To: design team
Subject: kick-off, six-axis small industrial arm

Our buyer supplies automation modules to machine builders, who mount the arm on their own machine beds for loading, handling and gluing. They need a complete arm that bolts down, plugs in and can be repaired on site. Plan for 300 a year.

What it must do:
- Carry 5 kg at the tool face, at up to 3 g in brisk moves.
- Reach 710 mm from the waist axis to the wrist centre.
- Turn at 220°/s or more on every axis, and sweep at least 300° at the waist.
- Return to a taught point within ±0.05 mm.

What it must fit:
- Bed: four M12 bolts on a 182 mm square. It may cover 240 mm across and 340 mm front to back, floor-cable plugs not counted.
- Machine doors: with the arm pointing straight ahead, nothing may be wider than 250 mm overall.
- Tools: flange to ISO 9409-1-31.5-4-M5.
- Supply: a separate control cabinet on single-phase 230 V, 13 A, which can feed 2150 W of motor power.
- Tool services: two 4 mm air lines and an eight-core signal line, ending within 200 mm of the wrist centre. No cable or hose may hang outside the arm, where it would catch on a door.

Mass: under 40 kg, so that two people can lift it on to the bed.

Environment: indoors, with dust, glue and splashes of coolant.

Safety: if control is lost at full speed with full load, every axis of limited travel must end on a mechanical stop without breaking anything that carries the arm.

We are a small robot maker with a machine shop and an assembly bench. We can't keep long-run tooling busy for large metal parts, and two fitters build every arm with hand tools.

## Design

**What 5 kg at 710 mm asks of the joints**

I split the reach into 130 mm from waist to shoulder axis, 300 mm of upper arm and 280 mm of forearm. The tool face lies 95 mm beyond the wrist centre. At 3 g the payload pulls 3 × 5 × 9.81 = 147 N.

Held straight out, the payload loads the shoulder with 49 N × 0.675 m = 33 N m. I estimate the links at (7.6 × 0.16 + 3.5 × 0.33 + 2.8 × 0.47 + 1.4 × 0.63) × 9.81 = 45 N m, so the shoulder holds 78 N m.

Repeatability settles the type of reducer. One arcminute of play at 805 mm moves the tool 0.23 mm, so I use strain wave units, which run almost without play.

**Getting the drives and cables inside 250 mm**

| Choice | Option | Result |
|---|---|---|
| Shoulder drive | Motor in line with reducer | The reducer ends 80 mm from the middle and the motor adds 130. With 93 on the other side that makes 303 mm: too wide |
| | **Motor beside it, with a belt** | 113 + 93 = 206 mm |
| Shoulder joint | Hollow reducer of this size | 147 mm across, in a joint head of 130 |
| | **Flat closed reducer in one cheek of a fork, hollow ring in the other** | 110 mm across; the cables pass through the ring's 58 mm bore |
| Waist motor | At the side of the 210 mm pedestal | 290 mm across: too wide for the bed |
| | Under the reducer, on its axis | Blocks the cable bore |
| | **Upright inside, 69.7 mm behind the axis** | Bore stays open |
| Waist stop | Fixed buffer of 44° against a lug of 16° | 360 − 60 = 300° between contacts: no margin |
| | **Buffer that slides 16° each way** | Contact at ±166°, working travel ±165° |

The elbow and the wrist bend repeat the fork. Their reducers and belts lie on one side, the harness on the other. The upper arm is the widest link, at 121 + 100.5 = 221.5 mm over its covers.

**Six axes, motor against load**

I rate each axis by the weaker of its reducer and its motor, and let 60% of the motor's torque through belt, seals and reducer.

| Axis | Motor, total ratio | Needed | Rated / peak, N m |
|---|---|---|---|
| 1 waist | 750 W, 100 | about 2 × 63 J / (4.36 rad/s × 0.2 s) = 144 to reach 250°/s in 0.2 s, rotors left out | 118 / 304 |
| 2 shoulder | 750 W, 100 | 78 held; 99 + 45 = 144 with the payload at 3 g | 96 / 233 |
| 3 elbow | 400 W, 100 | 29 held; 65 at 3 g | 47 / 110 |
| 4 roll | 100 W, 80 | 5 held, wrist bent square; 15 at 3 g | 15.4 / 34 |
| 5 bend | 100 W, 80 | 5 held; 15 at 3 g | 15 / 29 |
| 6 flange | 50 W, 50 | a 5 kg load up to 4.8 / 49 N = 98 mm off centre | 4.8 / 14.4 |

The 3 g figures leave out the links' own acceleration, so the real cycle has to be tested. The motors add up to 2150 W. The fastest turns at 320 / 6 × 80 = 4270 rpm, against a limit of 6000.

Opposite each fork reducer sits a sealed ball bearing: 80 × 100 × 10 at shoulder and elbow, 50 × 65 × 7 at the wrist. The reducer locates the link. The bearing has 0.5 mm to settle endways, so the two don't fight.

**Stopping a runaway arm**

The stops load the castings far harder than normal work does. With full load at 250°/s I estimate 63 J at the waist, 39 J at the forward shoulder stop and 9 J at the elbow. Polyurethane buffers should hold the blows to about 9, 14 and 5 kN. These energies leave out the spinning rotors and reducer inputs, which have to be added before release. The forward shoulder buffer acts at a lever of only 30 mm, which keeps its boss close to the turret but makes its force the highest.

The elbow's stop bar is 20 mm thick, with its outer edges rounded to 3 mm. At 15 mm, with 1.5 mm rounds, its corners would come close to yield. The thicker bar brings the bending stress down to (15 / 20)² = 56% of that and the shear to 75%, and on nominal sizes it still passes the floor of the upper arm's recess with 1.8 mm to spare; the casting tolerances of both have yet to be set against that.

**Making 300 sets**

| Pieces | Material | Process and what it asks |
|---|---|---|
| Base, shoulder, upper arm, elbow housing, forearm, wrist body | Aluminium A356, T6 | Sand cast and milled: walls mostly 5 to 7 mm, 1° draft from the middle plane, 2 mm stock on machined faces |
| Side covers, elbow cap | ABS | Injection moulded, 2.5 to 3 mm; one moulding fits both sides of a link |
| Floor, connector and bulkhead plates, turret lid | Aluminium 5052-H32 | Laser cut, kept flat; the connector plate also gets a milled gasket channel |
| Gaskets | EPDM foam | Laser cut |
| Motor plates, tension blocks, stop posts, outlet block | Aluminium 6061-T6 | Milled |
| Motor pillars, two hollow pulleys, roll cable tube, wrist adapter | Aluminium 6061-T6 | Turned; all but the pillars then go on the mill |
| Support rings, wrist ring, tool flange | Steel C45 | Turned and drilled |
| Waist cable tube, roll bush | Acetal | Turned |
| Waist buffer | Polyurethane (TPU) | Milled from slab |
| Cable guards | PA12 | Powder printed |
| Encoder board | FR4 | Etched and fitted |

Sand castings give hollow links without a steel die. Milling the links from solid would turn most of each block into chips.

Motors, reducers, belts, bearings, small buffers, clips and connectors are bought. The two pulleys on the hollow reducers are made here, because they bolt to the ends of the input shafts.

**One harness through five joints**

The bundle is 18 mm thick at the waist, in a tube of 30 mm bore, and 12 mm in the 15 mm roll tube. P-clips, and a rubber bush in the wrist ring, hold it on both sides of the joints, so the twist stays in the free lengths and not in the plugs. Fixed guards keep it off the turning rings. The air and signal lines end in a block on the forearm, 143 mm behind the wrist centre.

Every motor lead has a plug at each end. The price of this route is that the harness runs through the belts of axes 1 and 4. To change belt 4, the fitter draws the leads out of the roll tube one at a time.

**Building from the floor up**

1. Motor 1 goes into the base from below on its plate and pillars, followed by reducer 1, the belt and the waist stop.
2. The shoulder is bolted down through its roof opening.
3. The shoulder and elbow forks then close the same way: link between the cheeks, reducer from one side, bearing and ring from the other, then motor and belt.
4. The forearm is bolted to reducer 4 through its own fork. The wrist's fork then closes like the other two, and the axis 6 unit enters from the nose.
5. Harness, lids and covers come last.

Motor plates slide ±1.5 mm to tension the belts. Four have tension bolts; the small roll motor is set with a spring balance.

**Verdict against the brief**

| Target | Verdict |
|---|---|
| 5 kg at up to 3 g | Holding torque is within rating by estimate, 78 of 96 N m at the shoulder. 3 g takes 144 there, over the rating though under the 233 peak, so the mean torque has to be worked out; full cycle to be tested |
| Reach 710 mm | Met: 130 + 300 + 280 |
| 220°/s on every axis | Gearing allows 250 to 420°/s; to be tested under load |
| Waist sweep 300° | Met: 330° |
| ±0.05 mm | To be tested |
| Bed 240 × 340 mm | Met: 213 × 307 over foot, gauge pad and sockets |
| Width 250 mm | Met: 121 + 106 = 227, from the upper arm's near cover to the far edge of the foot |
| Bed bolts and tool flange | Met: four 13 mm holes on a 182 mm square for M12; four M5 on 31.5 mm, with pilot 40, recess 20 and pin hole 5 |
| 2150 W from 230 V, 13 A | Motor power met: 2 × 750 + 400 + 2 × 100 + 50 = 2150 W; supply current to be tested |
| Air and signal near the wrist, nothing outside | Met for the arm's own lines, which run inside to the forearm and end at most 162 mm from the wrist centre, against 200; the user's lines from the block on to the tool lie outside |
| Under 40 kg | Estimated at 35; to be weighed |
| Hand-tool build of 300 a year, repair on site | Not shown: build hours and each exchange of parts have to be timed on the first arm. As drawn, motor 1 comes out through the floor, with the arm off its bed |
| Dust and splashes | Covers have gaskets, and joints rely on the reducers' and bearings' seals; to be tested. EPDM swells in oil, so I must ask the buyer what the coolant contains before ordering the foam. The floor plate has no gasket, so that the base drains |
| Safe stop at full speed | **Missed** on the shoulder's backward stop and on axes 4 and 5. Waist, forward shoulder and elbow to be recalculated with the rotors, then tested. Axis 6 has no stop: no cable in the arm crosses it, so its ±400° is only a control limit. The user's lines do cross it; whether it then needs a stop is a question for the buyer, still open |

The backward shoulder stop is good for about 140°/s with full load. Its pad has a sharp corner at the near cheek that should be blended in the core box. I'll have the first castings X-rayed, above all the base wall 63 mm above the floor and the shoulder's backward-stop pad.

At 250°/s the backward shoulder stop meets (250 / 140)² = 3.2 times the energy it is good for. It needs taller buffers and a thicker pad, sized together; with motor 2 close beneath, the pad can only grow toward the arm, which will cost some backward lean.

Axis 4 needs polyurethane between its stop pin and lug, and axis 5 needs taller buffers than its 8 mm ones. Both have to be sized from the energy at 320°/s, and will take some travel.

I have yet to put any of this, the blended pad corner included, into the model that follows. I won't release the arm for building until the stops of the shoulder, roll and bend are changed there.

design.py (build123d, millimetres) builds the pieces and their assembly, and ends with product, the parts list, where each made piece names the folder of its shop programs. Its other words: bodies: what moves as one, the first standing still; joins: how the copies of a body hold; joints: a tree, each at 0 in the pose drawn; stops: copies that meet at the end of a range; couples: gears, screws, belts and cables; followers: pushed along until they touch; cables: drawn only; order: each copy with the way it comes from, and how far; show: about six seconds of the product at work; stands: false if it is held, hung or bolted down; mounted: what a wall, door or bench holds; pushed: stays until it is moved on; yearly: how many are made in a year; spec: the ratings, loads, sizes and flows of such a product; drives: what moves each axis; tools: tool points with their payload. Part 1 of 4:

FILE: design.py
"""Six-axis industrial arm: 5 kg payload, 710 reach to the wrist centre.

The arm points along -x. "Near" is its -y side, which carries the reducers and belts; the harness runs on the far side.
"""
import functools
import math
from collections import defaultdict, namedtuple

from build123d import *


# ---------------------------------------------------------------- Axes
SHOULDER_AHEAD, SHOULDER_HEIGHT = 130, 418
UPPER_ARM, ELBOW_OFFSET, FOREARM, FLANGE_REACH = 300, 30, 280, 95
POSE = {"waist": 0, "shoulder": 10, "elbow": -13, "roll": 0, "bend": 81, "flange": 0}  # from upright with a level, straight forearm; plus is forward or down
TRAVEL = {"waist": (-165, 165), "shoulder": (-65, 135), "elbow": (-135, 45), "roll": (-160, 160), "bend": (-120, 120), "flange": (-400, 400)}  # axes 1 to 5 meet a stop 0.5 to 3 degrees further on
SPEED = {"waist": 250, "shoulder": 250, "elbow": 250, "roll": 320, "bend": 320, "flange": 420}
PAYLOAD_KG = 5

# ---------------------------------------------------------------- Shop standards
DRAFT = 1  # every casting is drawn along y from the arm's middle plane
STOCK = 2  # left on cast faces that are machined
WALL, FLOOR, DECK = 5, 6, 7  # cast walls
BLEND = 5  # where two cast bodies meet
PRINT = 25  # length of core prints
LEAD_IN = 0.5
EDGE_BREAK = 0.4  # on machined edges that a hand meets
SLIP = 0.03  # off a spigot or journal in an H7 bore
OBLONG = 0.6  # where a pin only clocks a piece, its hole is so much longer than wide
KEY_PLAY, KEY_ROOM = 0.07, 0.2  # DIN 6885: an h9 key in a D10 keyway, and the room over its back; a screw clamps every hub
PITCH = {3: 0.5, 4: 0.7, 5: 0.8, 6: 1, 8: 1.25, 10: 1}  # M10 is fine
CLEARANCE = {3: 3.4, 4: 4.5, 5: 5.5, 6: 6.6, 8: 9, 10: 10.3}
HEAD = {3: 5.5, 4: 7, 5: 8.5, 6: 10, 8: 13}  # ISO 4762
SUNK_HEAD = 2.24  # ISO 10642 head, in diameters
WASHER = {4: (4.3, 9, 0.8), 5: (5.3, 10, 1)}  # ISO 7089
TOOTHED_WASHER = (4.3, 8, 1)  # DIN 6798 A, as tightened
DRILL_POINT = 140

# ---------------------------------------------------------------- Bought drive parts
Motor = namedtuple("Motor", "watts torque frame flange corner pilot spigot circle screw screws length sockets shaft reach key grams")  # sockets: how far back they lie, as a share of the length
MOTOR_750 = Motor(750, 2.39, 80, 8, 104, 70, 3, 90, 6, 4, 130, 0.78, 19, 35, 6, 2800)
MOTOR_400 = Motor(400, 1.27, 60, 6.5, 80, 50, 3, 70, 5, 4, 118, 0.78, 14, 30, 5, 1500)
MOTOR_100 = Motor(100, 0.32, 40, 5, 53, 30, 2.5, 46, 4, 2, 88, 0.78, 8, 25, 3, 600)
MOTOR_50 = Motor(50, 0.16, 40, 5, 51, 30, 2.5, 46, 3, 2, 78, 0.94, 8, 16.5, 3, 450)  # ordered with a short, tapped shaft, and with leads that leave toward it, inside the frame
STATOR_END, BRAKE_END, ROTOR_END = 0.5, 0.7, 0.78  # shares of a motor's length
MOTOR_ROUND = 1.15  # across the corners of its body, in frames
OVERLOAD, EFFICIENCY = 3, 0.6  # a motor's peak over its rated torque; what belt, seals and reducer pass on

# z = 0 is the flange's face on the input side; the output face lies at z = face
Reducer = namedtuple("Reducer", "kind ratio rated peak d flange circle screw screws body tail depth face out out_circle out_screw out_screws shaft reach bore grams")
REDUCER_1 = Reducer("hollow unit 32 with output spigot", 80, 118, 304, 147, 11, 132, 5, 12, 115, 115, 32.5, 25, 97, 72, 5, 12, 44, 39.5, 36, (3060, 900, 400))
REDUCER_2 = Reducer("flat unit 32", 100, 96, 233, 110, 16, 102, 5, 12, 92, 92, 16, 29, 82, 53, 6, 12, 19, 37, 0, (1650, 650, 250))
REDUCER_3 = Reducer("flat unit 25", 100, 47, 110, 94, 12, 84, 4, 12, 74, 74, 14, 24, 64, 50, 5, 12, 14, 39, 0, (850, 350, 130))
REDUCER_4 = Reducer("hollow unit 17 with output spigot", 50, 16, 34, 84, 7, 74, 3, 12, 64, 64, 28.5, 20, 54, 40, 3, 12, 24, 35.5, 19, (680, 200, 120))
REDUCER_5 = Reducer("flat unit 17", 80, 15, 29, 66, 8, 58, 3, 8, 50, 50, 10, 18, 42, 22, 4, 6, 8, 26, 0, (290, 120, 40))
REDUCER_6 = Reducer("mini unit 14", 50, 5.4, 18, 58, 4, 51, 3, 8, 42, 34, 1.5, 20, 28, 13.5, 3, 6, 14, 1, 0, (150, 27, 30))
InputEnd = namedtuple("InputEnd", "d circle screw")  # of a hollow shaft, with six threads
INPUT_1, INPUT_4 = InputEnd(54, 45, 4), InputEnd(32, 25.5, 3)
OUTPUT_SEAT = 2  # depth of the recess that centres a link on a reducer's output

Tooth = namedtuple("Tooth", "name pitch width land back groove depth tip flange outline")
HTD_5M = Tooth("HTD 5M", 5, 15, 0.572, 1.168, 3.4, 2.2, 0.45, 1.5, [(0.58, 1.942), (1.069, 1.608), (1.436, 0.969), (1.8, 0)])
HTD_3M = Tooth("HTD 3M", 3, 9, 0.381, 0.799, 2, 1.3, 0.3, 1.2, [(0.354, 1.148), (0.653, 0.944), (0.877, 0.553), (1.1, 0)])
Belt = namedtuple("Belt", "tooth length driven driver centres")  # teeth of the reducer's and of the motor's pulley
BELT_1 = Belt(HTD_5M, 320, 40, 32, 69.7)
BELT_2 = Belt(HTD_5M, 425, 32, 32, 132.5)
BELT_3 = Belt(HTD_5M, 500, 32, 32, 170)
BELT_4 = Belt(HTD_3M, 180, 40, 25, 40.6)
BELT_5 = Belt(HTD_3M, 270, 25, 25, 97.5)
BELT_PLAY = 1.5  # between a pulley's flanges
PULLEY_HUB, PULLEY_SEAT, PULLEY_SPARE, PULLEY_1_SUNK = 1.5, 5, 2, 2.5  # of the pulleys on hollow shafts

Bearing = namedtuple("Bearing", "bore d width grams")
ARM_BEARING, WRIST_BEARING = Bearing(80, 100, 10, (89, 62)), Bearing(50, 65, 7, (31, 21))  # 6816 and 6810
BEARING_FLOAT = 0.5  # the reducer locates a link; the bearing opposite is free to settle between its shoulder and the ring's head

Buffer = namedtuple("Buffer", "d high edge screw stud")  # polyurethane, bonded to a plate with a stud
# Overrun with full load and speed brings 63 J to either stop of axis 1, 39 J to the forward one of axis 2 and 9 J to those of axis 3; their buffers hold the blow to 9, 14 and 5 kN.
FRONT_BUFFER, ARM_BUFFER, ELBOW_BUFFER, WRIST_BUFFER = Buffer(30, 20, 3, 8, 10), Buffer(20, 8, 2, 6, 6), Buffer(16, 16, 2, 5, 8), Buffer(10, 8, 2, 4, 8)
ROLL_PIN = (6, 24)  # ISO 8734
PIN_OVER, PIN_PRESS = 0.01, 0.02  # an m6 pin is so much over size; its hole in a casting takes the undersize dowel reamer

# ---------------------------------------------------------------- The three forks
# Each lies along x, from its joint at the origin toward its motor. Sizes across are distances from the middle plane.
Outline = namedtuple("Outline", "head tail length flank side")  # end radii, their distance, the flanks' radius (minus: bulging), half the flat of a square end
CHEEK_OUTLINE = Outline(65, 53, 144, 300, 0)
ARM_OUTLINE = Outline(65, 65, UPPER_ARM, 800, 0)
ARM_CORNER, ARM_CORNER_AT = 28, 197
ARM_WAIST = math.sqrt((ARM_OUTLINE.head + ARM_OUTLINE.flank) ** 2 - (UPPER_ARM / 2) ** 2)
ARM_BODY_OUTLINE = Outline(ARM_OUTLINE.head, ARM_CORNER, ARM_CORNER_AT, ARM_OUTLINE.flank, ARM_WAIST - math.sqrt((ARM_OUTLINE.flank + ARM_CORNER) ** 2 - (ARM_CORNER_AT - UPPER_ARM / 2) ** 2))
FOREARM_OUTLINE = Outline(43, 8, 156, -4000, 38.5)

Fork = namedtuple("Fork", "outline near far gap link inside reducer motor belt belt_at deck deck_from plate bearing bearing_at dome ledge slope cover_wall cover_screws")
FORK_2 = Fork(CHEEK_OUTLINE, 92, 72, 39, 37, 27, REDUCER_2, MOTOR_750, BELT_2, 91.25, 66, 63, 10, ARM_BEARING, 41, 21, 6.6, 35, 3, (32, 134))
FORK_3 = Fork(ARM_BODY_OUTLINE, 100, 79.5, 49, 47, 38.5, REDUCER_3, MOTOR_400, BELT_3, 100.25, 77, 111, 8, ARM_BEARING, 51, 21, 6.6, 35, 3, (36, 177))
FORK_5 = Fork(FOREARM_OUTLINE, 57, 48.5, 31, 29, 21.5, REDUCER_5, MOTOR_100, BELT_5, 63.8, 47, 49, 6, WRIST_BEARING, 32.5, 19, 7.6, 9, 2.5, (17, 155))
RIM, RIM_DEPTH, RIM_BOSS, RIM_CORNER = 7, 14, 14, 5  # the land under a cover, which swells to a boss at each screw
COVER_SCREW, COVER_SCREW_IN, COVER_THREAD = 3, 3.5, 7.5
COVER_ROUND, COVER_CORNER = 4, 8
COVER_POST, COVER_SEAT = RIM_BOSS - 1, 6  # under each screw; the flat for its head, in the blend at the dome's foot
GASKET, REBATE, REBATE_CORNER, LIP, EAR = 1, 0.7, 3.3, 2.5, 5  # foam, squeezed 30% when a lid bears on the lip and the ears round its screws
SIDE_GASKET, SIDE_REBATE, CORE_SHIFT = 2, 1.4, 1  # under the side covers it is thicker, and ends so far short of the cored edge
GASKET_PLAY = 0.2  # in its rebate
SLIDE = 1.5  # of a motor plate, each way
PLATE_EAR, PLATE_TAIL, PLATE_NOTCH, PLATE_SCREW_OUT = 20, 15, 13, 8.5  # beyond the motor's frame
BLOCK, BLOCK_SCREWS, JACK_HEIGHT, JACK_GAP, JACK_LENGTH = (10, 23, 8), 15, 4.2, 4, 20  # tension block
RING_BORE, RING_SPIGOT, RING_CIRCLE, RING_HEAD, RING_SEAT, RING_SCREWS = 58, (65, 3), 72, (86, 3), 5, 6  # support ring
WRIST_RING_BORE, WRIST_RING_SPIGOT, WRIST_RING_NECK, WRIST_RING_CIRCLE = 44, (31.5, 2), 27, 37.5
WRIST_RING_SEAT, WRIST_RING_HEAD = 4, (54, 2)
Guard = namedtuple("Guard", "d bore head circle feet")  # stands still over a turning ring with a head of this height; its feet stand at angles on a circle
ARM_GUARD, WRIST_GUARD = Guard(96, 50, RING_HEAD[1], 106, (45, 135, 225, 315)), Guard(66, 26, WRIST_RING_HEAD[1], 78, (35, -35))
GUARD_WALL, GUARD_GAP, GUARD_FOOT, GUARD_STOCK = 1.5, 0.7, 8, 1.5
DATUM_BORE, WRIST_DATUM_BORE = 6, 10  # in the middle of a link's output seat: so much over a quarter of the seat; in the wrist
ZERO_LINE, WITNESS = (7, 1, 0.5), 3  # zero marks: a line across the joint of axis 4, a pair of dimples on the others

# ---------------------------------------------------------------- Base
BASE_R, BASE_TOP, BASE_DECK, BASE_FILLET = 105, 221, 12, 8
FOOT, FOOT_HIGH, FOOT_CORNER, FOOT_PAD, FOOT_RELIEF = 212, 17, 15, 47, 4
FOOT_HOLES, FOOT_HOLE = 182, 13  # for M12
FOOT_THREADS, FOOT_THREADS_Z = 56, 10
FOOT_PINS, FOOT_PIN = (97, 70), (8, 10)  # two blind H7 holes for the bed's locating pins
BOX_HALF, BOX_LOW, BOX_HIGH, BOX_END = 68, 8, 210, 179
BOX_MOUTH, BOX_SCREW_IN, LID = 10, 7, 4
LID_SEAL = 4  # width of the channel in the rear lid, and of the rebate under the turret's lid
BASE_MOUTH, FLOOR_PLATE, FLOOR_CIRCLE, FLOOR_SEAT = 190, (205, 2), 198.5, FOOT_RELIEF + STOCK  # the seat is milled with the pads
PILLARS, PILLAR_D = [(44, 66), (44, -66), (74, 46), (74, -46)], 14
MOTOR_1_FACE, MOTOR_1_PLATE = 146, 10
STOP_R, STOP_GROOVE, STOP_CORNER, STOP_OVERRUN = 86, (21, 4), 3.5, 1  # stop of axis 1: a lug pushes a buffer along a groove in the deck, against a post at either end
WAIST_BUFFER, STOP_POST, STOP_LUG = (44, 20, 35), (26, 17), (16, 76, 15)  # each spans so many degrees; width and height; height; inner radius and height over the deck
STOP_SCREW, STOP_SCREWS, STOP_SCREW_SUNK, STOP_PLAY = 6, 7, 9, 0.05  # a post's screws lie so many degrees to each side; its play in the groove
STOP_TRAIL = TRAVEL["waist"][1] + STOP_OVERRUN + (STOP_LUG[0] + WAIST_BUFFER[0]) / 2 - 180  # how far the buffer slides each way
STOP_POST_AT = STOP_TRAIL + (WAIST_BUFFER[0] + STOP_POST[0]) / 2  # from the front
BASE_EARTH = (0, -82)  # under the deck

# ---------------------------------------------------------------- Shoulder
RING_LOW, RING_EDGE, RING_TOP = BASE_TOP + 1, 257, 262
TURRET_R, TURRET_BACK, ROOF_LOW, ROOF_SLOPE = 96, 74, 340, 22
CHEEK_FALL = 43
TONGUE_ROOM = 75
WAIST_FACE, WAIST_SEAT, WAIST_HUB, WAIST_HOLE = BASE_TOP + REDUCER_1.face, 10, 53, 50
HATCH, HATCH_ROUND, HATCH_LID, HATCH_AT, HATCH_SCREWS = (94, 80), 30, (104, 92, 2), 3, (92, 78)  # on the roof
HATCH_PAD, MOTOR_2_ROOM = 1.5, 2.5  # the lid's land stands so far over the roof; the core clears the motor by so much
Landing = namedtuple("Landing", "lean out along places")  # where a flank of the upper arm lands: a face that leans to the arm, so far from axis 2; the buffers along it and across
FRONT_LANDING, BACK_LANDING, FRONT_OVERRUN, BACK_OVERRUN = Landing(8, 66.3, 30, (-20,)), Landing(7, 68, 46, (-13, 13)), 2.5, 0.5
FRONT_BOSS, FRONT_NICHE, FRONT_PAD = 30, 36, (40, 12)  # from the front buffer's seat into the turret; its room to bulge; length and thickness of the flank where it lands
BACK_PAD = (44, 18)  # length and thickness of the turret's wall where the rear buffers land
ZERO_PAD, ZERO_PAD_Z, ZERO_HOLES = (38, 13, 1.5), 238, 24
Tube = namedtuple("Tube", "d bore length flange thick spigot circle screws")  # lines a hollow reducer; length: under the flange
TUBE_1 = Tube(34, 30, 101, 63, 3, WAIST_HOLE, 57, 3)

# ---------------------------------------------------------------- Upper arm: x runs from axis 3 down to axis 2, z to the rear
RECESS_HALF = 59.5
RECESS = [(-80, -95), (165, -95), (165, -56), (134, -46), (120, -27), (81, -27), (83, -8.8), (99, 6.6), (121, 95), (-80, 95)]  # the elbow's rear buffers land square on the step in its floor
ELBOW_STOP_R, ELBOW_STOP_AT, ELBOW_STOP_SIDE, ELBOW_STOP_BOSS, ELBOW_OVERRUN = 75, 60, 50.5, (18, 14), 0.5  # forward, a bar on the elbow lands on a buffer behind each hub

# ---------------------------------------------------------------- Elbow housing: origin on axis 3, forward is -x
ELBOW_R, TUBE_R, ELBOW_FRONT, ELBOW_BACK, ELBOW_WALL = 65, 46.5, 84, 48, 12
ELBOW_PAD, ELBOW_PAD_HOLES = (-72, -42, 3, 12), 18  # from, to, height, half width
CAP, CAP_AT, CAP_CORNER, CAP_MOUTH_CORNER, CAP_HIGH, CAP_LEDGE, CAP_SLOPE, CAP_WALL = (90, 92), 4, 16, 14, 16, 6.6, 12, 2.5
ELBOW_BUFFERS, ELBOW_BUFFER_Z = 20, 61  # over the cap; they land on the floor of the upper arm's recess
STOP_BAR = (66, 80, 20, 57.5)  # from and to which radius, its thickness and half its length
LEDGE_FACE, LEDGE_IN, LEDGE_Z, MOTOR_4_SCREWS, MOTOR_4_PLATE = 34, 19.5, (-27, 8), (50, 20), 6
LEDGE = 10

# ---------------------------------------------------------------- Forearm: origin at the wrist centre, x to the rear
ROLL_FACE = FOREARM - ELBOW_FRONT - REDUCER_4.face
SKIRT_END, SKIRT_STEP, NECK_R, SKIRT_BORE = FOREARM - ELBOW_FRONT - 1, 186, 45.5, 86
ROLL_WALL, ROLL_HOLE = 7, 28
TUBE_4 = Tube(17.5, 15, 88, 47, 3, ROLL_HOLE, REDUCER_4.out_circle, REDUCER_4.out_screws)
ROLL_BUSH, ROLL_BUSH_SEAT, ROLL_BUSH_BELL, ROLL_BUSH_PRESS = (28, 14.6, 15), 8, 6, 0.08  # on the tube's end in the elbow: outside, bore and length
ROLL_KNURL = 0.15  # depth of the knurl on the roll tube's end, which holds the bush when it is warm
ROLL_LUG, ROLL_TRACK, ROLL_PIN_OUT = (16, 1.5), (67, 83), 8  # stop of axis 4: the lug's width and its gap to the reducer's screws; the pin's track; its end beyond the reducer's flange
FORK_DEPTH, BULKHEAD_HOLE, BULKHEAD_PLATE, BULKHEAD_SCREWS = 66, 48, (59, 76, 2), (44, 60)
BULKHEAD_SEAL, BULKHEAD_FOAM, BEND_BUFFERS = (55, 2), 3, 62  # the rebate is cored, so its foam is thick
OUTLET_AT, OUTLET, OUTLET_Z = (143, -5), (36, 38, 8), 48
OUTLET_SCREWS, OUTLET_WINDOW, OUTLET_AIR, OUTLET_SOCKET = (29, 31), (28, 23), [(-7, 5.5), (-7, -5.5)], (5, 0)
OUTLET_CORNER, OUTLET_SEAL = 5.5, 2.5  # of the window, and the rebate round it

# ---------------------------------------------------------------- Wrist: origin at its centre, the tool toward -z
WRIST_RIDGE, WRIST_SIDE, WRIST_NECK, NOSE_R = 42, 37, 48, 29
WRIST_MOUTH = (42.5, 49)  # across flats and corners
ADAPTER_FLOOR, ADAPTER_END, NOSE_SCREW_ANGLE, DOWEL, DOWELS = 55, 60.5, 15, (3, 8), 50.6
ADAPTER_POCKET = (41.5, 6)
O_RING, O_RING_GROOVE = (36, 1.5), (37.9, 2, 1.15)
FLANGE_NECK, FLANGE_NECK_END, FLANGE_D, FLANGE_SEAT = 33, 84, 42, 1.5
FLANGE_HOLE, FLANGE_PLUG = 7, (8, 5)  # the plug keeps the grease of reducer 6 in
ISO_PILOT, ISO_PILOT_LONG, ISO_CIRCLE, ISO_RECESS, ISO_RECESS_DEPTH, ISO_SCREW = 40, 6, 31.5, 20, 8, 5  # ISO 9409-1-31.5-4-M5
FLANGE_DISC_END = FLANGE_REACH - ISO_PILOT_LONG

# ---------------------------------------------------------------- Rear lid and harness
BOX_MIDDLE = (BOX_LOW + BOX_HIGH) / 2  # places on the lid count from its middle: toward the far side, and up
POWER_SOCKET, DATA_SOCKET, SOCKET_FLANGE, SOCKET_SCREWS, SOCKET_D, SOCKET_TAIL = (28, -60), (-28, -60), 40, 32, 30, 10
USER_SOCKET, AIR_INLETS, EARTH_STUDS = (0, -22), [(23, -22), (46, -22)], [(-26, -20), (-44, -20)]
BOARD, BOARD_AT, BOARD_SCREWS, SPACER = (104, 50, 1.6), 24, (96, 42), 8
BOARD_ENCODERS, BOARD_LINE, BOARD_CELLS, HEADER_HIGH = [(x, y) for y in (8, -3) for x in (-26, 0, 26)], (0, -17), [(-26, 19), (26, 19)], 7  # the encoders in the order of their axes
HOLDER, HOLDER_AT, HOLDER_SCREWS, CELL, CELL_PITCH = (58, 34, 12), 72, 65, (14.5, 50.5), 17  # AA cells, IEC 60086
CELL_PLUS = -1  # the way along x to a cell's nub, and to pin 1 of its header
Clip = namedtuple("Clip", "d screw_at end run arc grams")  # a P-clip: its bore; screw and end of the legs, from its middle; how far the rubber goes along the leg and round the loop
CLIP_17, CLIP_15, CLIP_13 = Clip(17, 18, 24, 7.2, 295, (7.3, 1.8)), Clip(15, 14.5, 20.5, 6.7, 293, (6.6, 1.6)), Clip(13, 14, 20, 6.2, 290, (6.1, 1.4))  # for bundles of 18, 16.1 and 14.5
CLIP_11, CLIP_9, CLIP_7 = Clip(11, 13.5, 19.5, 5.6, 287, (5.7, 1.2)), Clip(9, 13, 19, 4.9, 283, (5.2, 1)), Clip(7, 12, 18, 4.2, 278, (4.7, 0.8))  # for bundles of 12, 10 and 8
CLIP_BAND, CLIP_LINER, CLIP_BEND, CLIP_HOLE, CLIP_SCREW = (12, 0.8), (14.4, 1.5), 1.5, 5.3, 5
CLIP_LEDGE, STANDOFF, STANDOFF_PAD = (13, 8), (8, 30, 8), 2  # width and thickness of a cast seat; across flats, length and stud
Connector = namedtuple("Connector", "d long nose deep key")  # round, keyed and latched: the body of either half; the plug's nose; the width of its key
POWER_PLUG, USER_PLUG, USER_TAIL = Connector(SOCKET_D, 16, 25, 7, 3), Connector(9, 12, 6, 5, 1), 10
POWER_PINS, POWER_PIN_CIRCLE = ["flange", "elbow", "shoulder", "waist", "earth", "roll", "bend"], 18  # where the leads leave the power plug
WRIST_POWER, WRIST_ENCODER = Connector(9, 13, 6.5, 6, 1.2), Connector(9, 13, 5.5, 6, 2.5)  # in the leads of motor 6; neither plug enters the other's socket
BUSH_OFFSET = 1.5  # of the holes in the wrist's bush, from axis 5 toward the plugs
CABLE, FITTING_HIGH, FITTING_STUD = 4, 13, 3
POWER_LEAD, ENCODER_LEAD = 1, -1  # the side of a motor on which each plugs in

# ---------------------------------------------------------------- Frames
CHEEK = Pos(-SHOULDER_AHEAD, 0, SHOULDER_HEIGHT) * Rot(0, CHEEK_FALL, 0)
ARM = Pos(-SHOULDER_AHEAD, 0, SHOULDER_HEIGHT) * Rot(0, 90 - POSE["shoulder"], 0) * Pos(-UPPER_ARM, 0, 0)
LEANING = Pos(-SHOULDER_AHEAD, 0, SHOULDER_HEIGHT) * Rot(0, -TRAVEL["shoulder"][0] - 90, 0)  # x runs up the upper arm, as far back as it leans
ELBOW = ARM * Rot(0, -90 - POSE["elbow"], 0)
FORE = ELBOW * Pos(-FOREARM, 0, ELBOW_OFFSET)
WRIST = FORE * Rot(0, 90 - POSE["bend"], 0)
ROOF = Plane(Pos(HATCH_AT, 0, ROOF_LOW + (TURRET_BACK - HATCH_AT) * math.tan(math.radians(ROOF_SLOPE))) * Rot(0, ROOF_SLOPE, 0)).offset(HATCH_PAD)
FRONT_SEAT = Plane(Pos(-SHOULDER_AHEAD, 0, SHOULDER_HEIGHT) * Rot(0, 90 + FRONT_LANDING.lean - TRAVEL["shoulder"][1] - FRONT_OVERRUN, 0) * Pos(-FRONT_LANDING.along, 0, -FRONT_LANDING.out - FRONT_BUFFER.high))
BACK_SEAT = Plane(Pos(UPPER_ARM, 0, 0) * Rot(0, -BACK_LANDING.lean - BACK_OVERRUN, 0) * Pos(-BACK_LANDING.along, 0, BACK_LANDING.out - ARM_BUFFER.high))  # in the upper arm
ELBOW_STOP = Plane(Rot(0, 180 - ELBOW_STOP_AT, 0) * Pos(-ELBOW_STOP_R, 0, -ELBOW_BUFFER.high))  # the buffers' seat in the upper arm
SLOPE = math.tan(math.radians(DRAFT))
UP = (Align.CENTER, Align.CENTER, Align.MIN)
DOWN = (Align.CENTER, Align.CENTER, Align.MAX)
X, Y, Z, MINUS_X, MINUS_Y, MINUS_Z = (1, 0, 0), (0, 1, 0), (0, 0, 1), (-1, 0, 0), (0, -1, 0), (0, 0, -1)

# ---------------------------------------------------------------- Anchors of the harness
Anchor = namedtuple("Anchor", "clip seat")  # the seat lies under the bundle's middle, in its casting's frame, with x toward the screw
BASE_ANCHOR = Anchor(CLIP_17, Plane((95, BOX_HALF - WALL, 42), Z, MINUS_Y))
TURRET_ANCHOR = Anchor(CLIP_9, Plane(Pos(TURRET_BACK - WALL + FORK_2.near * SLOPE, 0, 284) * Rot(0, 0, DRAFT) * Pos(0, 8, 0) * Rot(0, -90, 0)))  # for the leads of motor 2
CHEEK_ANCHOR = Anchor(CLIP_15, Plane((70, 58, -21), Z, Y))
ARM_ANCHOR = Anchor(CLIP_15, Plane((150, 68, 8), Z, Y))
ELBOW_ANCHOR = Anchor(CLIP_13, Plane(Pos(23, 21, 28) * Rot(0, -33, 0) * Rot(0, 0, 45) * Rot(180, 0, 0)))  # its screw looks out of the cap's mouth
FOREARM_ANCHOR = Anchor(CLIP_11, Plane((151, DECK - FORK_5.deck + STANDOFF_PAD + STANDOFF[1], 0), MINUS_Z, Y))
WRIST_ANCHOR = Anchor(CLIP_7, Plane((105, 46, -15), MINUS_Z, Y))  # in the forearm, for the leads of motor 6


def near(out, x=0, z=0, frame=Location()):
    """The plane that looks to the near side, so far out from the middle."""
    return Plane(frame * Plane((x, -out, z), (1, 0, 0), (0, -1, 0)).location)


def far(out, x=0, z=0, frame=Location()):
    return Plane(frame * Plane((x, out, z), (1, 0, 0), (0, 1, 0)).location)


def above(z):
    return Plane((0, 0, z), (1, 0, 0), (0, 0, 1))


def below(z):
    return Plane((0, 0, z), (1, 0, 0), (0, 0, -1))


def behind(x, z=0):
    return Plane((x, 0, z), (0, 1, 0), (1, 0, 0))


def ahead(x, z=0):
    return Plane((x, 0, z), (0, -1, 0), (-1, 0, 0))


def polar(d, angles):
    return [(d / 2 * math.cos(math.radians(a)), d / 2 * math.sin(math.radians(a))) for a in angles]


def circle_of(d, count, start=None):
    """A bolt circle; it straddles the x axis unless it has a start."""
    return polar(d, [(180 / count if start is None else start) + 360 * k / count for k in range(count)])


def corners(w, h, x=0, y=0):
    return [(x + i * w / 2, y + j * h / 2) for i, j in ((1, 1), (-1, 1), (-1, -1), (1, -1))]


# ================================================================ Sketches and plain bodies
def flank_centre(o):
    a, b, span = o.head + o.flank, o.tail + o.flank, math.hypot(o.length, o.side)
    along = (a * a - b * b + span * span) / (2 * span)
    way = Vector(o.length, o.side) / span
    return way * along + Vector(-way.Y, way.X) * math.copysign(math.sqrt(a * a - along * along), o.flank)


def half_width(o, x):
    """Of an outline, on its flank."""
    centre = flank_centre(o)
    return centre.Y - math.copysign(math.sqrt(o.flank ** 2 - (x - centre.X) ** 2), o.flank)


def outline(o, inset=0, corner=3):
    """A link seen from the side: a round head, two curved flanks, and a round or square tail."""
    spare = max(corner - (o.tail - inset), 0)
    o = Outline(o.head - inset, o.tail - inset + spare, o.length - spare, o.flank + inset, o.side - spare)
    centre, end = flank_centre(o), Vector(o.length, o.side)
    a, b = centre * (o.head / (o.head + o.flank)), end + (centre - end) * (o.tail / (o.tail + o.flank))
    middle, tip = Vector((a.X + b.X) / 2, half_width(o, (a.X + b.X) / 2)), end + Vector(o.tail, 0)
    with BuildSketch() as shape:
        with BuildLine():
            ThreePointArc(a, (-o.head, 0), (a.X, -a.Y))
            for s in (1, -1):
                ThreePointArc(*[(p.X, s * p.Y) for p in (a, middle, b)])
            if o.side:
                for s in (1, -1):
                    RadiusArc((b.X, s * b.Y), (tip.X, s * tip.Y), s * o.tail)
                Line(tip, (tip.X, -tip.Y))
            else:
                ThreePointArc(b, tip, (b.X, -b.Y))
        make_face()
    return upward(shape.sketch)


def upward(sketch):
    face = sketch.face()
    return Sketch([face if face.normal_at().Z > 0 else -face])


def disc(d, at=(0, 0)):
    with BuildSketch() as shape:
        with Locations(at):
            Circle(d / 2)
    return shape.sketch


def panel(w, h, r=0, at=(0, 0)):
    with BuildSketch() as shape:
        with Locations(at):
            RectangleRounded(w, h, r) if r else Rectangle(w, h)
    return shape.sketch


def sector(r, width, middle, angle, corner):
    """A part of a ring about the origin, with round corners."""
    ends = (middle - angle / 2, middle, middle + angle / 2)
    outer, inner = polar(2 * r + width, ends), polar(2 * r - width, ends)
    with BuildSketch() as shape:
        with BuildLine():
            ThreePointArc(*outer)
            Line(outer[-1], inner[-1])
            ThreePointArc(*inner[::-1])
            Line(inner[0], outer[0])
        make_face()
        fillet(shape.vertices(), corner)
    return upward(shape.sketch)


def polygon(points, r=0):
    with BuildSketch() as shape:
        Polygon(*points, align=None)
        if r:
            fillet(shape.vertices(), r)
    return upward(shape.sketch)


def oblong(d, at=(0, 0)):
    with BuildSketch() as shape:
        with Locations(at):
            SlotCenterToCenter(OBLONG, d)
    return shape.sketch


def clipped_square(flats, across):
    with BuildSketch() as shape:
        Rectangle(flats, flats)
        Circle(across / 2, mode=Mode.INTERSECT)
    return shape.sketch


def grown(sketch, by):
    with BuildSketch() as shape:
        add(sketch)
        offset(amount=by, kind=Kind.INTERSECTION)
    return upward(shape.sketch)


def prism(sketch, plane, length):
    """A sketch drawn out of a plane, or into it."""
    with BuildPart() as body:
        extrude(plane.location * sketch, amount=abs(length), dir=plane.z_dir * math.copysign(1, length))
    return body.part


def across(sketch, to_near, to_far, frame=Location()):
    """A side view drawn straight across the arm."""
    return prism(sketch, near(to_near, frame=frame), -to_near - to_far)


def drafted(sketch, to_near, to_far, frame=Location()):
    """A side view, as it is in the middle plane, drawn out to both sides with draft."""
    with BuildPart() as body:
        extrude(Plane.XZ * sketch, amount=to_far, taper=DRAFT)
        mirror(about=Plane.XZ, mode=Mode.REPLACE)
        extrude(Plane.XZ * sketch, amount=to_near, taper=DRAFT)
    return body.part.moved(frame)


def drafted_plan(length, to_near, to_far):
    """A pad that is drawn out so, seen from above."""
    flank = [(length / 2 - abs(y) * SLOPE, y) for y in (-to_near, 0, to_far)]
    return polygon(flank + [(-x, y) for x, y in flank[::-1]])


def turned(profile, about=Axis.Z, plane=Plane.XZ):
    """A body of revolution from its half section."""
    with BuildPart() as body:
        with BuildSketch(plane):
            Polygon(*profile, align=None)
        revolve(axis=about)
    return body.part


def rounded(body, r):
    """A prism with the edges of both its ends rounded."""
    ends = [face for face in body.faces().filter_by(GeomType.PLANE) if face.edges().filter_by(GeomType.CIRCLE)]
    return body.fillet(r, [edge for face in ends for edge in face.edges()])


def edges_where(part, test):
    return [e for e in part.edges() if all(test(e @ t) for t in (0, 0.3, 0.7, 1))]


# ================================================================ Machined features
# Each stands on a plane that looks toward the tool.
Pocket = namedtuple("Pocket", "plane sketch height band")  # a flat floor in the plane; band: how far in from its edge there is metal
Bore = namedtuple("Bore", "plane d depth cored fit", defaults=(True,))  # mouth in the plane, with a lead-in if it is a fit
BackFace = namedtuple("BackFace", "plane d hole")  # a seat behind a wall, cut through its hole
Drilled = namedtuple("Drilled", "plane places d depth sunk", defaults=(0,))  # sunk: diameter of a countersink
Counterbored = namedtuple("Counterbored", "plane places d depth")
Tapped = namedtuple("Tapped", "plane places m depth through", defaults=(False,))
Reamed = namedtuple("Reamed", "plane places d depth")
Slots = namedtuple("Slots", "plane places d depth turn", defaults=(0,))
Oblong = namedtuple("Oblong", "plane d depth")  # a blind pin hole, close across and long in x
Broken = namedtuple("Broken", "plane sketch")  # a chamfer round a face with this outline
Groove = namedtuple("Groove", "plane d width depth")
Channel = namedtuple("Channel", "plane sketch width depth")  # along the outline of a sketch
Track = namedtuple("Track", "plane sketch width depth")  # a curved groove of even width
Engraved = namedtuple("Engraved", "plane length width depth")  # a line along x
Teeth = namedtuple("Teeth", "plane tooth count depth")  # of a timing pulley
RUN_OUT = 2  # pitches drilled below a thread


def point_length(d):
    return d / 2 / math.tan(math.radians(DRILL_POINT / 2))


def tip_d(tooth, teeth):
    return teeth * tooth.pitch / math.pi - 2 * tooth.land


def groove_circle(tooth, teeth):
    return tip_d(tooth, teeth) - 2 * tooth.depth + tooth.groove


def toothed(tooth, teeth):
    """A pulley's section: round grooves that flare out over the radii of the tips."""
    with BuildSketch() as section:
        Circle(tip_d(tooth, teeth) / 2)
        with PolarLocations(groove_circle(tooth, teeth) / 2, teeth):
            Circle(tooth.groove / 2, mode=Mode.SUBTRACT)
        fillet(section.vertices(), tooth.tip)
    return upward(section.sketch)


def cutter(f):
    """What one hole of a feature takes away, below z = 0."""
    if isinstance(f, Channel):
        return prism(grown(f.sketch, f.width / 2) - grown(f.sketch, -f.width / 2), Plane.XY, -f.depth)
    if isinstance(f, Track):
        return prism(f.sketch, Plane.XY, -f.depth)
    if isinstance(f, Teeth):
        return prism(disc(tip_d(f.tooth, f.count) + 2) - toothed(f.tooth, f.count), Plane.XY, -f.depth)
    if isinstance(f, Engraved):
        with BuildSketch() as line:
            SlotOverall(f.length, f.width)
        return prism(line.sketch, Plane.XY.offset(1), -f.depth - 1)
    if isinstance(f, Slots):
        with BuildSketch() as slot:
            SlotCenterToCenter(2 * SLIDE, f.d, rotation=f.turn)
        return prism(slot.sketch, Plane.XY, -f.depth)
    if isinstance(f, Oblong):
        return prism(oblong(f.d), Plane.XY, -f.depth)
    if isinstance(f, Broken):
        with BuildPart() as wedge:
            extrude(grown(f.sketch, 2 * EDGE_BREAK), amount=-1.5 * EDGE_BREAK)
            extrude(grown(f.sketch, EDGE_BREAK).moved(Pos(0, 0, -2 * EDGE_BREAK)), amount=3 * EDGE_BREAK, taper=45, mode=Mode.SUBTRACT)
        return wedge.part
    if isinstance(f, Groove):
        return turned([((f.d + i * f.width) / 2, z) for i, z in ((-1, 0), (1, 0), (1, -f.depth), (-1, -f.depth))])
    if isinstance(f, Tapped) and not f.through:
        r, core, low = f.m / 2, (f.m - PITCH[f.m]) / 2, f.depth + RUN_OUT * PITCH[f.m]
        return turned([(0, 0), (r, 0), (r, -f.depth), (core, -f.depth), (core, -low), (0, -low - point_length(2 * core))])
    r = (f.m if isinstance(f, Tapped) else f.d) / 2
    lead = LEAD_IN if isinstance(f, Bore) and f.fit else f.sunk / 2 - r if isinstance(f, Drilled) and f.sunk else 0
    mouth = [(r + lead, 0), (r, -lead)] if lead else [(r, 0)]
    if isinstance(f, Reamed):
        return turned([(0, 0), (r, 0), (r, -f.depth), (r - 0.1, -f.depth), (r - 0.1, -f.depth - 1), (0, -f.depth - 1 - point_length(f.d - 0.2))])
    return turned([(0, 0), *mouth, (r, -f.depth), (0, -f.depth - isinstance(f, Drilled) * point_length(2 * r))])


def cuts(f):
    if isinstance(f, Pocket):
        return [prism(f.sketch, f.plane, f.height)]
    if isinstance(f, BackFace):
        return [prism(disc(f.d), f.plane, -STOCK - 1)]
    tool = cutter(f)
    return [f.plane.location * Pos(x, y) * tool for x, y in getattr(f, "places", [(0, 0)])]


def machined(blank, features):
    """The blank with its features cut, one after another."""
    with BuildPart() as piece:
        add(blank)
        for feature in features:
            add(cuts(feature), mode=Mode.SUBTRACT)
    return piece.part


def cored(outside, cores):
    with BuildPart() as casting:
        add(outside)
        for core in cores:
            add(core, mode=Mode.SUBTRACT)
    return casting.part


# ================================================================ What the three forks share
def output_at(f):
    return f.link - OUTPUT_SEAT


def flange_at(f):
    """The floor of the near cheek on which the reducer's flange lies."""
    return output_at(f) + f.reducer.face - f.reducer.flange


def ring_at(f):
    """The face of the driven link on which the hollow ring sits."""
    return f.bearing_at - (RING_SEAT if f.bearing is ARM_BEARING else WRIST_RING_SEAT)


def ring_seat(f):
    return f.bearing.bore + 2


def far_floor(f):
    return f.bearing_at + f.bearing.width


def far_hub(f):
    """The cast face round the support bearing; the large ones have stock for the feet of a guard."""
    return far_floor(f) + GUARD_STOCK * (f.bearing is ARM_BEARING)


def cover_screws(f):
    o = f.outline
    flanks = [(x, s * (half_width(o, x) - COVER_SCREW_IN)) for x in f.cover_screws for s in (1, -1)]
    return flanks + [(COVER_SCREW_IN - o.head, 0)] * (f is not FORK_5)


def eared(edge, screws, inset, ear, corner):
    """An outline so far inside a cover's edge, which passes inside an ear at each screw."""
    with BuildSketch() as shape:
        add(edge(inset + corner))
        with Locations(*screws):
            Circle(ear / 2 + corner, mode=Mode.SUBTRACT)
        offset(amount=corner)
    return upward(shape.sketch)


def rebate(edge, screws, play=0):
    """Where a cover's gasket lies: inside the lip, and inside the cover's screws."""
    return eared(edge, screws, LIP + play, EAR + 2 * play, REBATE_CORNER - play)


def side_rebate(f, play=0):
    return rebate(functools.partial(outline, f.outline), cover_screws(f), play)


def side_mouth(f, more=0):
    """The cored opening under a side cover."""
    return eared(functools.partial(outline, f.outline), cover_screws(f), RIM - more, RIM_BOSS - 2 * more, RIM_CORNER + more)


def guard_of(f):
    return ARM_GUARD if f.bearing is ARM_BEARING else WRIST_GUARD


def guard_screws(g):
    return polar(g.circle, g.feet)


def witness(frame, x, y, turn, r):
    """A zero mark, drilled into a barrel of this radius."""
    return Counterbored(Plane(frame * Pos(x, y, 0) * Rot(0, turn, 0) * Pos(0, 0, r + 1)), [(0, 0)], WITNESS, 2.5)


def plate_half(m):
    return max(m.frame / 2 + 1, 24)


def plate_screw(m):
    return min(m.screw, 5)


def plate_screws(m):
    """Places of a motor plate's three slots, from the motor's axis."""
    out, side = m.frame / 2 + PLATE_SCREW_OUT, (PLATE_NOTCH + plate_half(m)) / 2
    return [(-out - 3, side), (-out - 3, -side), (out, 0)]


def block_at(f):
    return f.belt.centres - f.motor.frame / 2 - 3 - JACK_GAP - BLOCK[0] / 2


def clip_screw(anchor):
    return Plane(anchor.seat.location * Pos(anchor.clip.screw_at, 0))


def clip_ledge(anchor, reach, back=4, thick=CLIP_LEDGE[1]):
    """The cast seat of a P-clip, which reaches on past the screw to a wall."""
    return prism(panel(back + reach, CLIP_LEDGE[0], 2, ((reach - back) / 2, 0)), anchor.seat, -thick)


def clip_wall_hole(anchor):
    """A P-clip on an outer wall has a sunk screw from outside."""
    return Drilled(Plane(clip_screw(anchor).offset(-WALL).location * Rot(180, 0, 0)), [(0, 0)], CLEARANCE[CLIP_SCREW], WALL + 0.3, SUNK_HEAD * CLIP_SCREW)


def tray(f, frame=Location()):
    """The room inside a fork: open to both sides within its rims, less the two hubs and the deck for the motor plate."""
    o, m, hub = f.outline, f.motor, f.outline.head - 3
    with BuildSketch() as deck:
        add(panel(UPPER_ARM, UPPER_ARM, at=(f.deck_from + UPPER_ARM / 2, 0)))
        with Locations((f.belt.centres, 0)):
            add(clipped_square(m.frame + 2 + 2 * SLIDE, m.corner + 6), mode=Mode.SUBTRACT)
    with BuildPart() as room:
        add(drafted(outline(o, WALL - f.near * SLOPE, 5), f.near - RIM_DEPTH, f.far - RIM_DEPTH))
        add(across(side_mouth(f), f.near + PRINT, f.far + PRINT))
        add(across(disc(2 * hub), flange_at(f) + STOCK, far_hub(f)), mode=Mode.SUBTRACT)
        add(prism(deck.sketch, near(f.deck + STOCK), -STOCK - DECK), mode=Mode.SUBTRACT)
    return room.part.moved(frame)


def hub_cores(f, frame=Location()):
    shoulder = f.bearing.d - 5
    return [across(disc(f.reducer.body - 2 * STOCK), f.near, 0, frame), across(disc(shoulder - 2 * STOCK), 0, f.far, frame)]


def deck_seat(f):
    """As wide as the motor plate, so that the mill clears its way in between the rim's bosses."""
    with BuildSketch() as seat:
        add(outline(f.outline, RIM + 0.3, 6))
        add(panel(UPPER_ARM, 2 * plate_half(f.motor) + 1, at=(f.deck_from - 6 + UPPER_ARM / 2, 0)), mode=Mode.INTERSECT)
        fillet([v for v in seat.vertices() if abs(v.Y) > plate_half(f.motor)], 5.5)
    return upward(seat.sketch)


def fork_features(f, frame=Location()):
    r, m, b, hub, feet = f.reducer, f.motor, f.bearing, far(far_hub(f), frame=frame), guard_screws(guard_of(f))
    rim, deck, seat, wall = outline(f.outline, -2.3), near(f.deck, frame=frame), near(flange_at(f), frame=frame), flange_at(f) - f.gap
    return [
        Pocket(near(f.near, frame=frame), rim, STOCK + 1, 10),  # land for the cover
        Broken(near(f.near, frame=frame), outline(f.outline)),
        Pocket(near(f.near - SIDE_REBATE, frame=frame), side_rebate(f), SIDE_REBATE, RIM - LIP + 0.5),
        Pocket(deck, deck_seat(f), STOCK + 1, f.outline.head),  # seat of the motor plate
        *[Bore(near(f.near, frame=frame), r.d + 1.4, RIM_DEPTH + 0.5, r.d - 2, False)] * (f is FORK_2),  # reducer 2 passes the boss at the head
        Pocket(seat, disc(r.d + 1.4), STOCK + 1, (r.d - r.body) / 2 + STOCK + 1),  # seat and pilot of the reducer
        Bore(seat, r.body, wall + 0.5, r.body - 2 * STOCK),
        Tapped(seat, circle_of(r.circle, r.screws), r.screw, wall, True),
        Tapped(deck, [(f.belt.centres + x, y) for x, y in plate_screws(m)], plate_screw(m), FLOOR + 5),
        Tapped(deck, [(block_at(f), s * BLOCK_SCREWS / 2) for s in (1, -1)], 3, FLOOR + 2),
        Tapped(near(f.near, frame=frame), cover_screws(f), COVER_SCREW, COVER_THREAD),
        Pocket(far(f.far, frame=frame), rim, STOCK + 1, 10),  # land for the far cover
        Broken(far(f.far, frame=frame), outline(f.outline, (f.far - f.near) * SLOPE)),
        Pocket(far(f.far - SIDE_REBATE, frame=frame), side_rebate(f), SIDE_REBATE, RIM - LIP + 0.5),
        Bore(hub, b.d - 5, far_hub(f) - f.gap + 0.5, b.d - 5 - 2 * STOCK, False),
        Bore(hub, b.d, far_hub(f) - f.bearing_at, b.d - 5),  # seat of the support bearing
        Tapped(far(f.far, frame=frame), cover_screws(f), COVER_SCREW, COVER_THREAD),
        Counterbored(far(far_floor(f) + GUARD_STOCK, frame=frame), feet, GUARD_FOOT + 1, GUARD_STOCK),
        Tapped(far(far_floor(f), frame=frame), feet, 3, 7.5 if b is ARM_BEARING else 5),
    ]


def tongue_features(f, x=0):
    """The driven link's end of a forked joint: the reducer's output on one side, the hollow ring on the other."""
    r, large = f.reducer, f.bearing is ARM_BEARING
    seat, spigot = ring_seat(f), (RING_SPIGOT if large else WRIST_RING_SPIGOT)[0]
    ring, wall, places = far(ring_at(f), x), ring_at(f) - f.inside, circle_of(r.out_circle, r.out_screws)
    floor, datum = near(output_at(f), x), round(r.out / 4 + DATUM_BORE)
    features = [
        Pocket(near(f.link, x), disc(r.body + 4), STOCK + 1, r.body / 2),  # runs 1 clear of the reducer's housing
        Bore(near(f.link, x), r.out, OUTPUT_SEAT, r.out / 4 * large),
        # cut with the output's seat; the ring's side is clocked in on it, so that both seats run in line
        Bore(floor, datum, output_at(f) - f.inside + STOCK + 0.5, datum - 2 * STOCK) if large else Reamed(floor, [(0, 0)], WRIST_DATUM_BORE, output_at(f) - f.inside + 0.5),
        Pocket(ring, disc(seat), STOCK + 1, (seat - spigot) / 2 + STOCK + 1),
        Bore(ring, spigot, wall + 0.5, spigot - 2 * STOCK),
    ]
    if large:
        return features + [
            Pocket(far(-f.inside, x), disc(r.out_circle + HEAD[r.out_screw] + 1), STOCK + 1, r.out_circle / 2),
            Drilled(floor, places, CLEARANCE[r.out_screw], output_at(f) - f.inside + 0.5),
            Tapped(ring, circle_of(RING_CIRCLE, RING_SCREWS), 4, wall + 2, True),
        ]
    return features + [Tapped(ring, circle_of(WRIST_RING_CIRCLE, 4), 3, wall, True)]


def tongue_cores(f, x, reach):
    """The openings in both sides of a driven link."""
    spigot = RING_SPIGOT[0] if f.bearing is ARM_BEARING else WRIST_RING_SPIGOT[0]
    datum = across(disc(round(f.reducer.out / 4 + DATUM_BORE) - 2 * STOCK, (x, 0)), reach, 0)
    return [across(disc(spigot - 2 * STOCK, (x, 0)), 0, reach)] + [datum] * (f.bearing is ARM_BEARING)


def tongue_pads(f, x=0):
    """Stock under the hollow ring, and round the reducer's output."""
    pads = []
    for plane, d in ((far(ring_at(f) - 1, x), ring_seat(f)), (near(f.link - 1, x), f.reducer.body + 4)):
        with BuildPart() as pad:
            extrude(plane * disc(d - 0.2), amount=STOCK + 1, taper=3 * DRAFT)
        pads.append(pad.part)
    return pads


def screw_pad(f, x=0):
    """Stock under the heads of the output screws."""
    return prism(disc(f.reducer.out_circle + HEAD[f.reducer.out_screw], (x, 0)), near(f.inside - STOCK), STOCK + 1)


# ================================================================ Base
def foot_plan():
    half = FOOT / 2
    with BuildSketch() as plan:
        Polygon((half, -half), (half * (1 + SLOPE), 0), (half, half), (-half, half), (-half * (1 + SLOPE), 0), (-half, -half), align=None)
        fillet([v for v in plan.vertices() if abs(v.Y) > 1], FOOT_CORNER)
    return plan.sketch

def foot_relief():
    """Leaves the four pads."""
    with BuildSketch() as relief:
        Rectangle(FOOT - 2 * FOOT_PAD, FOOT + 10)
        Rectangle(FOOT + 10, FOOT - 2 * FOOT_PAD)
        Circle(FLOOR_PLATE[0] / 2 - 1)
    return relief.sketch


def foot_pads():
    """As they are left round the floor plate's seat."""
    with BuildSketch() as pads:
        add(foot_plan())
        add([foot_relief(), disc(FLOOR_PLATE[0] + 1)], mode=Mode.SUBTRACT)
    return [Sketch([pad]) for pad in pads.faces()]


@functools.cache
def base_outside():
    half, top, foot = FOOT / 2, FOOT_HIGH + FOOT / 2 * SLOPE, FOOT_HIGH + 0.5
    with BuildSketch() as cove:
        Polygon((0, FOOT_RELIEF), (BASE_R + BASE_FILLET, FOOT_RELIEF), (BASE_R + BASE_FILLET, foot - 1), (BASE_R, foot - 1), (BASE_R, BASE_TOP + STOCK), (0, BASE_TOP + STOCK), align=None)
        fillet([v for v in cove.vertices() if (v.X, v.Y) == (BASE_R, foot - 1)], BASE_FILLET - 0.1)
    with BuildPart() as base:
        add(prism(polygon([(-half, -STOCK), (half, -STOCK), (half, FOOT_HIGH), (0, top), (-half, FOOT_HIGH)]), behind(-FOOT), 2 * FOOT))
        revolve(Plane.XZ * cove.sketch, Axis.Z)
        add(prism(foot_plan(), above(-STOCK), 2 * BASE_TOP), mode=Mode.INTERSECT)
        add(drafted(panel(BOX_END + 10, BOX_HIGH - BOX_LOW + 2 * BOX_HALF * SLOPE, at=(BOX_END / 2 + 5, BOX_MIDDLE)), BOX_HALF, BOX_HALF))
        fillet(edges_where(base, lambda p: p.X > BASE_R / 2 and abs(abs(p.Y) - BOX_HALF) < 0.01 and abs(p.Z - BOX_HIGH) < 0.01), 2)
        fillet(edges_where(base, lambda p: abs(abs(p.Y) - BOX_HALF) < 0.01 and abs(math.hypot(p.X, p.Y) - BASE_R) < 0.01), BLEND)
    return base.part


def box_mouth(more=0):
    return panel(2 * (BOX_HALF - BOX_MOUTH + more), BOX_HIGH - BOX_LOW + 2 * (more - BOX_MOUTH), BOX_MOUTH + more)


@functools.cache
def base_cores():
    low, high, middle = FOOT_RELIEF + 10, BOX_HIGH - WALL, BOX_MIDDLE
    with BuildPart() as core:
        add(rounded(prism(disc(2 * (BASE_R - WALL)), above(low), BASE_TOP - BASE_DECK - STOCK - low), 3))
        add(rounded(prism(panel(2 * (BOX_HALF - WALL), high - low, 4), behind(0, (low + high) / 2), BOX_END - RIM_DEPTH), 3))
        add(prism(box_mouth(), behind(0, middle), BOX_END + PRINT))
        add(prism(disc(BASE_MOUTH), above(0), 2 * low))
        add(prism(disc(REDUCER_1.tail - 2 * STOCK), above(low), BASE_TOP))
        add(prism(foot_relief(), above(FOOT_RELIEF), -PRINT))
        add(prism(panel(FOOT + 10, FOOT + 10), above(-STOCK), -PRINT))
        add(prism(disc(2 * BASE_R + 10), above(BASE_TOP + STOCK), PRINT))
        add(prism(panel(2 * BOX_HALF + 10, BOX_HIGH - BOX_LOW + 10), behind(BOX_END + STOCK, middle), PRINT))
    return [core.part]


def lid_screws():
    return corners(2 * (BOX_HALF - BOX_SCREW_IN), BOX_HIGH - BOX_LOW - 2 * BOX_SCREW_IN)


def stop_holes(*posts):
    return polar(2 * STOP_R, [angle + s * STOP_SCREWS for angle in posts for s in (1, -1)])


def stop_posts():
    return [180 + s * STOP_POST_AT for s in (1, -1)]


def base_features():
    r, top, back = REDUCER_1, above(BASE_TOP), behind(BOX_END, BOX_MIDDLE)
    return [
        Drilled(below(0), corners(FOOT_HOLES, FOOT_HOLES), FOOT_HOLE, FOOT_HIGH + 1),
        *[Pocket(below(0), panel(FOOT_PAD + 22, FOOT_PAD + 22, 11, at), STOCK + 1, FOOT_PAD) for at in corners(FOOT - FOOT_PAD, FOOT - FOOT_PAD)],
        Reamed(below(0), [(s * FOOT_PINS[0], s * FOOT_PINS[1]) for s in (1, -1)], *FOOT_PIN),
        Pocket(below(FLOOR_SEAT), disc(FLOOR_PLATE[0] + 1), FLOOR_SEAT + STOCK + 1, 10),
        *[Broken(below(0), pad) for pad in foot_pads()],
        Tapped(below(FLOOR_SEAT), circle_of(FLOOR_CIRCLE, 4, 0), 3, 5),
        Pocket(top, disc(2 * BASE_R + 10), STOCK + 1, BASE_R + 8 - r.tail / 2),  # seat and pilot of reducer 1
        Broken(top, disc(2 * BASE_R)),
        Bore(top, r.tail, BASE_DECK + STOCK + 0.5, r.tail - 2 * STOCK),
        BackFace(above(BASE_TOP - BASE_DECK), 2 * BASE_R - 17, r.tail),  # seat of the pillars
        Tapped(top, circle_of(r.circle, r.screws), r.screw, BASE_DECK, True),
        Track(top, sector(STOP_R, STOP_GROOVE[0], 180, 2 * STOP_POST_AT + STOP_POST[0], STOP_CORNER), *STOP_GROOVE),  # its ends take the thrust of the posts
        Tapped(top.offset(-STOP_GROOVE[1]), stop_holes(*stop_posts()), STOP_SCREW, BASE_DECK - STOP_GROOVE[1], True),
        Tapped(top, [BASE_EARTH], 4, BASE_DECK, True),
        Drilled(top, PILLARS, CLEARANCE[5], BASE_DECK + 0.3),
        Pocket(back, panel(2 * BOX_HALF + 10, BOX_HIGH - BOX_LOW + 10, 11), STOCK + 1, BOX_MOUTH + 10),
    ]


def base_jig_holes():
    return [
        Tapped(near(FOOT / 2, z=FOOT_THREADS_Z), [(s * FOOT_THREADS / 2, 0) for s in (1, -1)], 4, 6),
        Tapped(behind(BOX_END, BOX_MIDDLE), lid_screws(), 4, 8.5),
        witness(Rot(90, 0, 0), 0, BASE_TOP - 6, 0, BASE_R),  # under the middle of the gauge's pad
        clip_wall_hole(BASE_ANCHOR),
    ]


def make_base():
    return machined(cored(base_outside(), base_cores()), base_features() + base_jig_holes())


# ================================================================ Shoulder
def turret(inset):
    f, r, back = FORK_2, TURRET_R - inset, TURRET_BACK - inset
    roof = ROOF_LOW - inset / math.cos(math.radians(ROOF_SLOPE)) + inset * math.tan(math.radians(ROOF_SLOPE))
    side = polygon([(-BASE_R, BASE_TOP), (back, BASE_TOP), (back, roof), (-BASE_R, roof + (back + BASE_R) * math.tan(math.radians(ROOF_SLOPE)))])
    with BuildPart() as body:
        add(drafted(grown(side, f.near * SLOPE), f.near - 1 - inset, f.far - 1 - inset))
        add(prism(disc(2 * r), above(RING_TOP if inset else RING_EDGE), UPPER_ARM), mode=Mode.INTERSECT)
    return body.part


def tongue_gap(wall):
    """Between the cheeks: room for the upper arm, as far back as it leans; the flat for the turret's lid; and the niche of the front buffer."""
    side, half, lean = ARM_OUTLINE.head + wall, FORK_2.gap + wall, math.radians(BACK_LANDING.lean)
    with BuildSketch() as sweep:
        Circle(TONGUE_ROOM + wall)
        Polygon((0, 0), *[(s, (s * math.sin(lean) - BACK_LANDING.out - wall) / math.cos(lean)) for s in (20, 140)], (140, 40), (0, side), align=None)
    with BuildPart() as gap:
        add(across(panel(SHOULDER_AHEAD, 110, at=(-SHOULDER_AHEAD, SHOULDER_HEIGHT - 80)), half, half))
        add(prism(disc(2 * (TURRET_R - wall * WALL / FLOOR)), Plane.XY, SHOULDER_HEIGHT), mode=Mode.SUBTRACT)
        add(across(sweep.sketch, half, half, LEANING))
        add(prism(hatch_land(1 + wall), ROOF.offset(-wall or STOCK), 45))
        add(prism(disc(FRONT_NICHE + 2 * wall, *buffer_places(FRONT_LANDING)), FRONT_SEAT.offset(-5 * wall), 2 * FRONT_BUFFER.high))
    return gap.part


def hatch_land(more=0):
    return panel(HATCH_LID[0] + 2 + 2 * more, HATCH_LID[1] + 2 + 2 * more, 7 + more)


def hatch(more=0):
    return panel(HATCH[0] + 2 * more, HATCH[1] + 2 * more, HATCH_ROUND + more)


def front_boss():
    """Carries the buffer on which the upper arm lands forward; it tapers into the turret beside the near cheek."""
    rim = FRONT_BUFFER.d / 2 + 0.5
    with BuildPart() as boss:
        extrude(FRONT_SEAT * disc(2 * rim, *buffer_places(FRONT_LANDING)), amount=-FRONT_BOSS, taper=8)
        add(prism(disc(2 * TURRET_R - WALL), Plane.XY, SHOULDER_HEIGHT), mode=Mode.SUBTRACT)
    return boss.part


def stop_lug():
    """Hangs between roof and skirt at the rear; its flanks lie flat on the ends of the waist buffer."""
    angle, inner, over = STOP_LUG
    return prism(sector((inner + BASE_R) / 2, BASE_R - inner, 0, angle, 2), above(BASE_TOP + over), RING_EDGE - BASE_TOP - over)


def motor_2_room(to_far=WALL):
    """The body of motor 2 over its whole slide, with room to spare."""
    m = FORK_2.motor
    with BuildSketch() as room:
        with Locations((BELT_2.centres, 0)):
            SlotCenterToCenter(2 * SLIDE, MOTOR_ROUND * m.frame + 2 * MOTOR_2_ROOM)
            Rectangle(m.frame + 2 * (SLIDE + MOTOR_2_ROOM), m.frame + 2 * MOTOR_2_ROOM, mode=Mode.INTERSECT)
    return across(room.sketch, FORK_2.deck - FLOOR - 1, to_far, CHEEK)


def back_pad():
    """Inside the turret, from cheek to cheek under the upper arm's rear buffers; it backs the front edge of the hatch."""
    face = LEANING * Rot(0, -BACK_LANDING.lean, 0) * Pos(BACK_LANDING.along, 0, -BACK_LANDING.out)
    (long, thick), half = BACK_PAD, FORK_2.gap + FLOOR
    with BuildPart() as pad:
        add(across(polygon([(-long / 2 - 2 * thick, 0), (long / 2, 0), (long / 2, -thick), (-long / 2, -thick)]), half, half, face))
        add([motor_2_room(half), prism(hatch(), ROOF.offset(thick), -3 * thick)], mode=Mode.SUBTRACT)
    return pad.part


@functools.cache
def shoulder_outside():
    f = FORK_2
    with BuildSketch() as ring:
        Polygon((0, RING_LOW - STOCK), (BASE_R, RING_LOW - STOCK), (BASE_R, RING_EDGE + 2), (TURRET_R - 2, RING_TOP), (0, RING_TOP + 2), align=None)
        fillet([v for v in ring.vertices() if (v.X, v.Y) == (BASE_R, RING_EDGE + 2)], 4)
    with BuildPart() as shoulder:
        revolve(Plane.XZ * ring.sketch, Axis.Z)
        add([turret(0), front_boss()])
        add(drafted(outline(f.outline, -f.near * SLOPE), f.near + STOCK, f.far + STOCK, CHEEK))
        extrude(near(BASE_R - WALL, z=ZERO_PAD_Z) * panel(ZERO_PAD[0], ZERO_PAD[1], 3), amount=WALL + ZERO_PAD[2] + STOCK, taper=3 * DRAFT)
        add(prism(hatch_land(), ROOF.offset(STOCK), -FLOOR))
    return shoulder.part
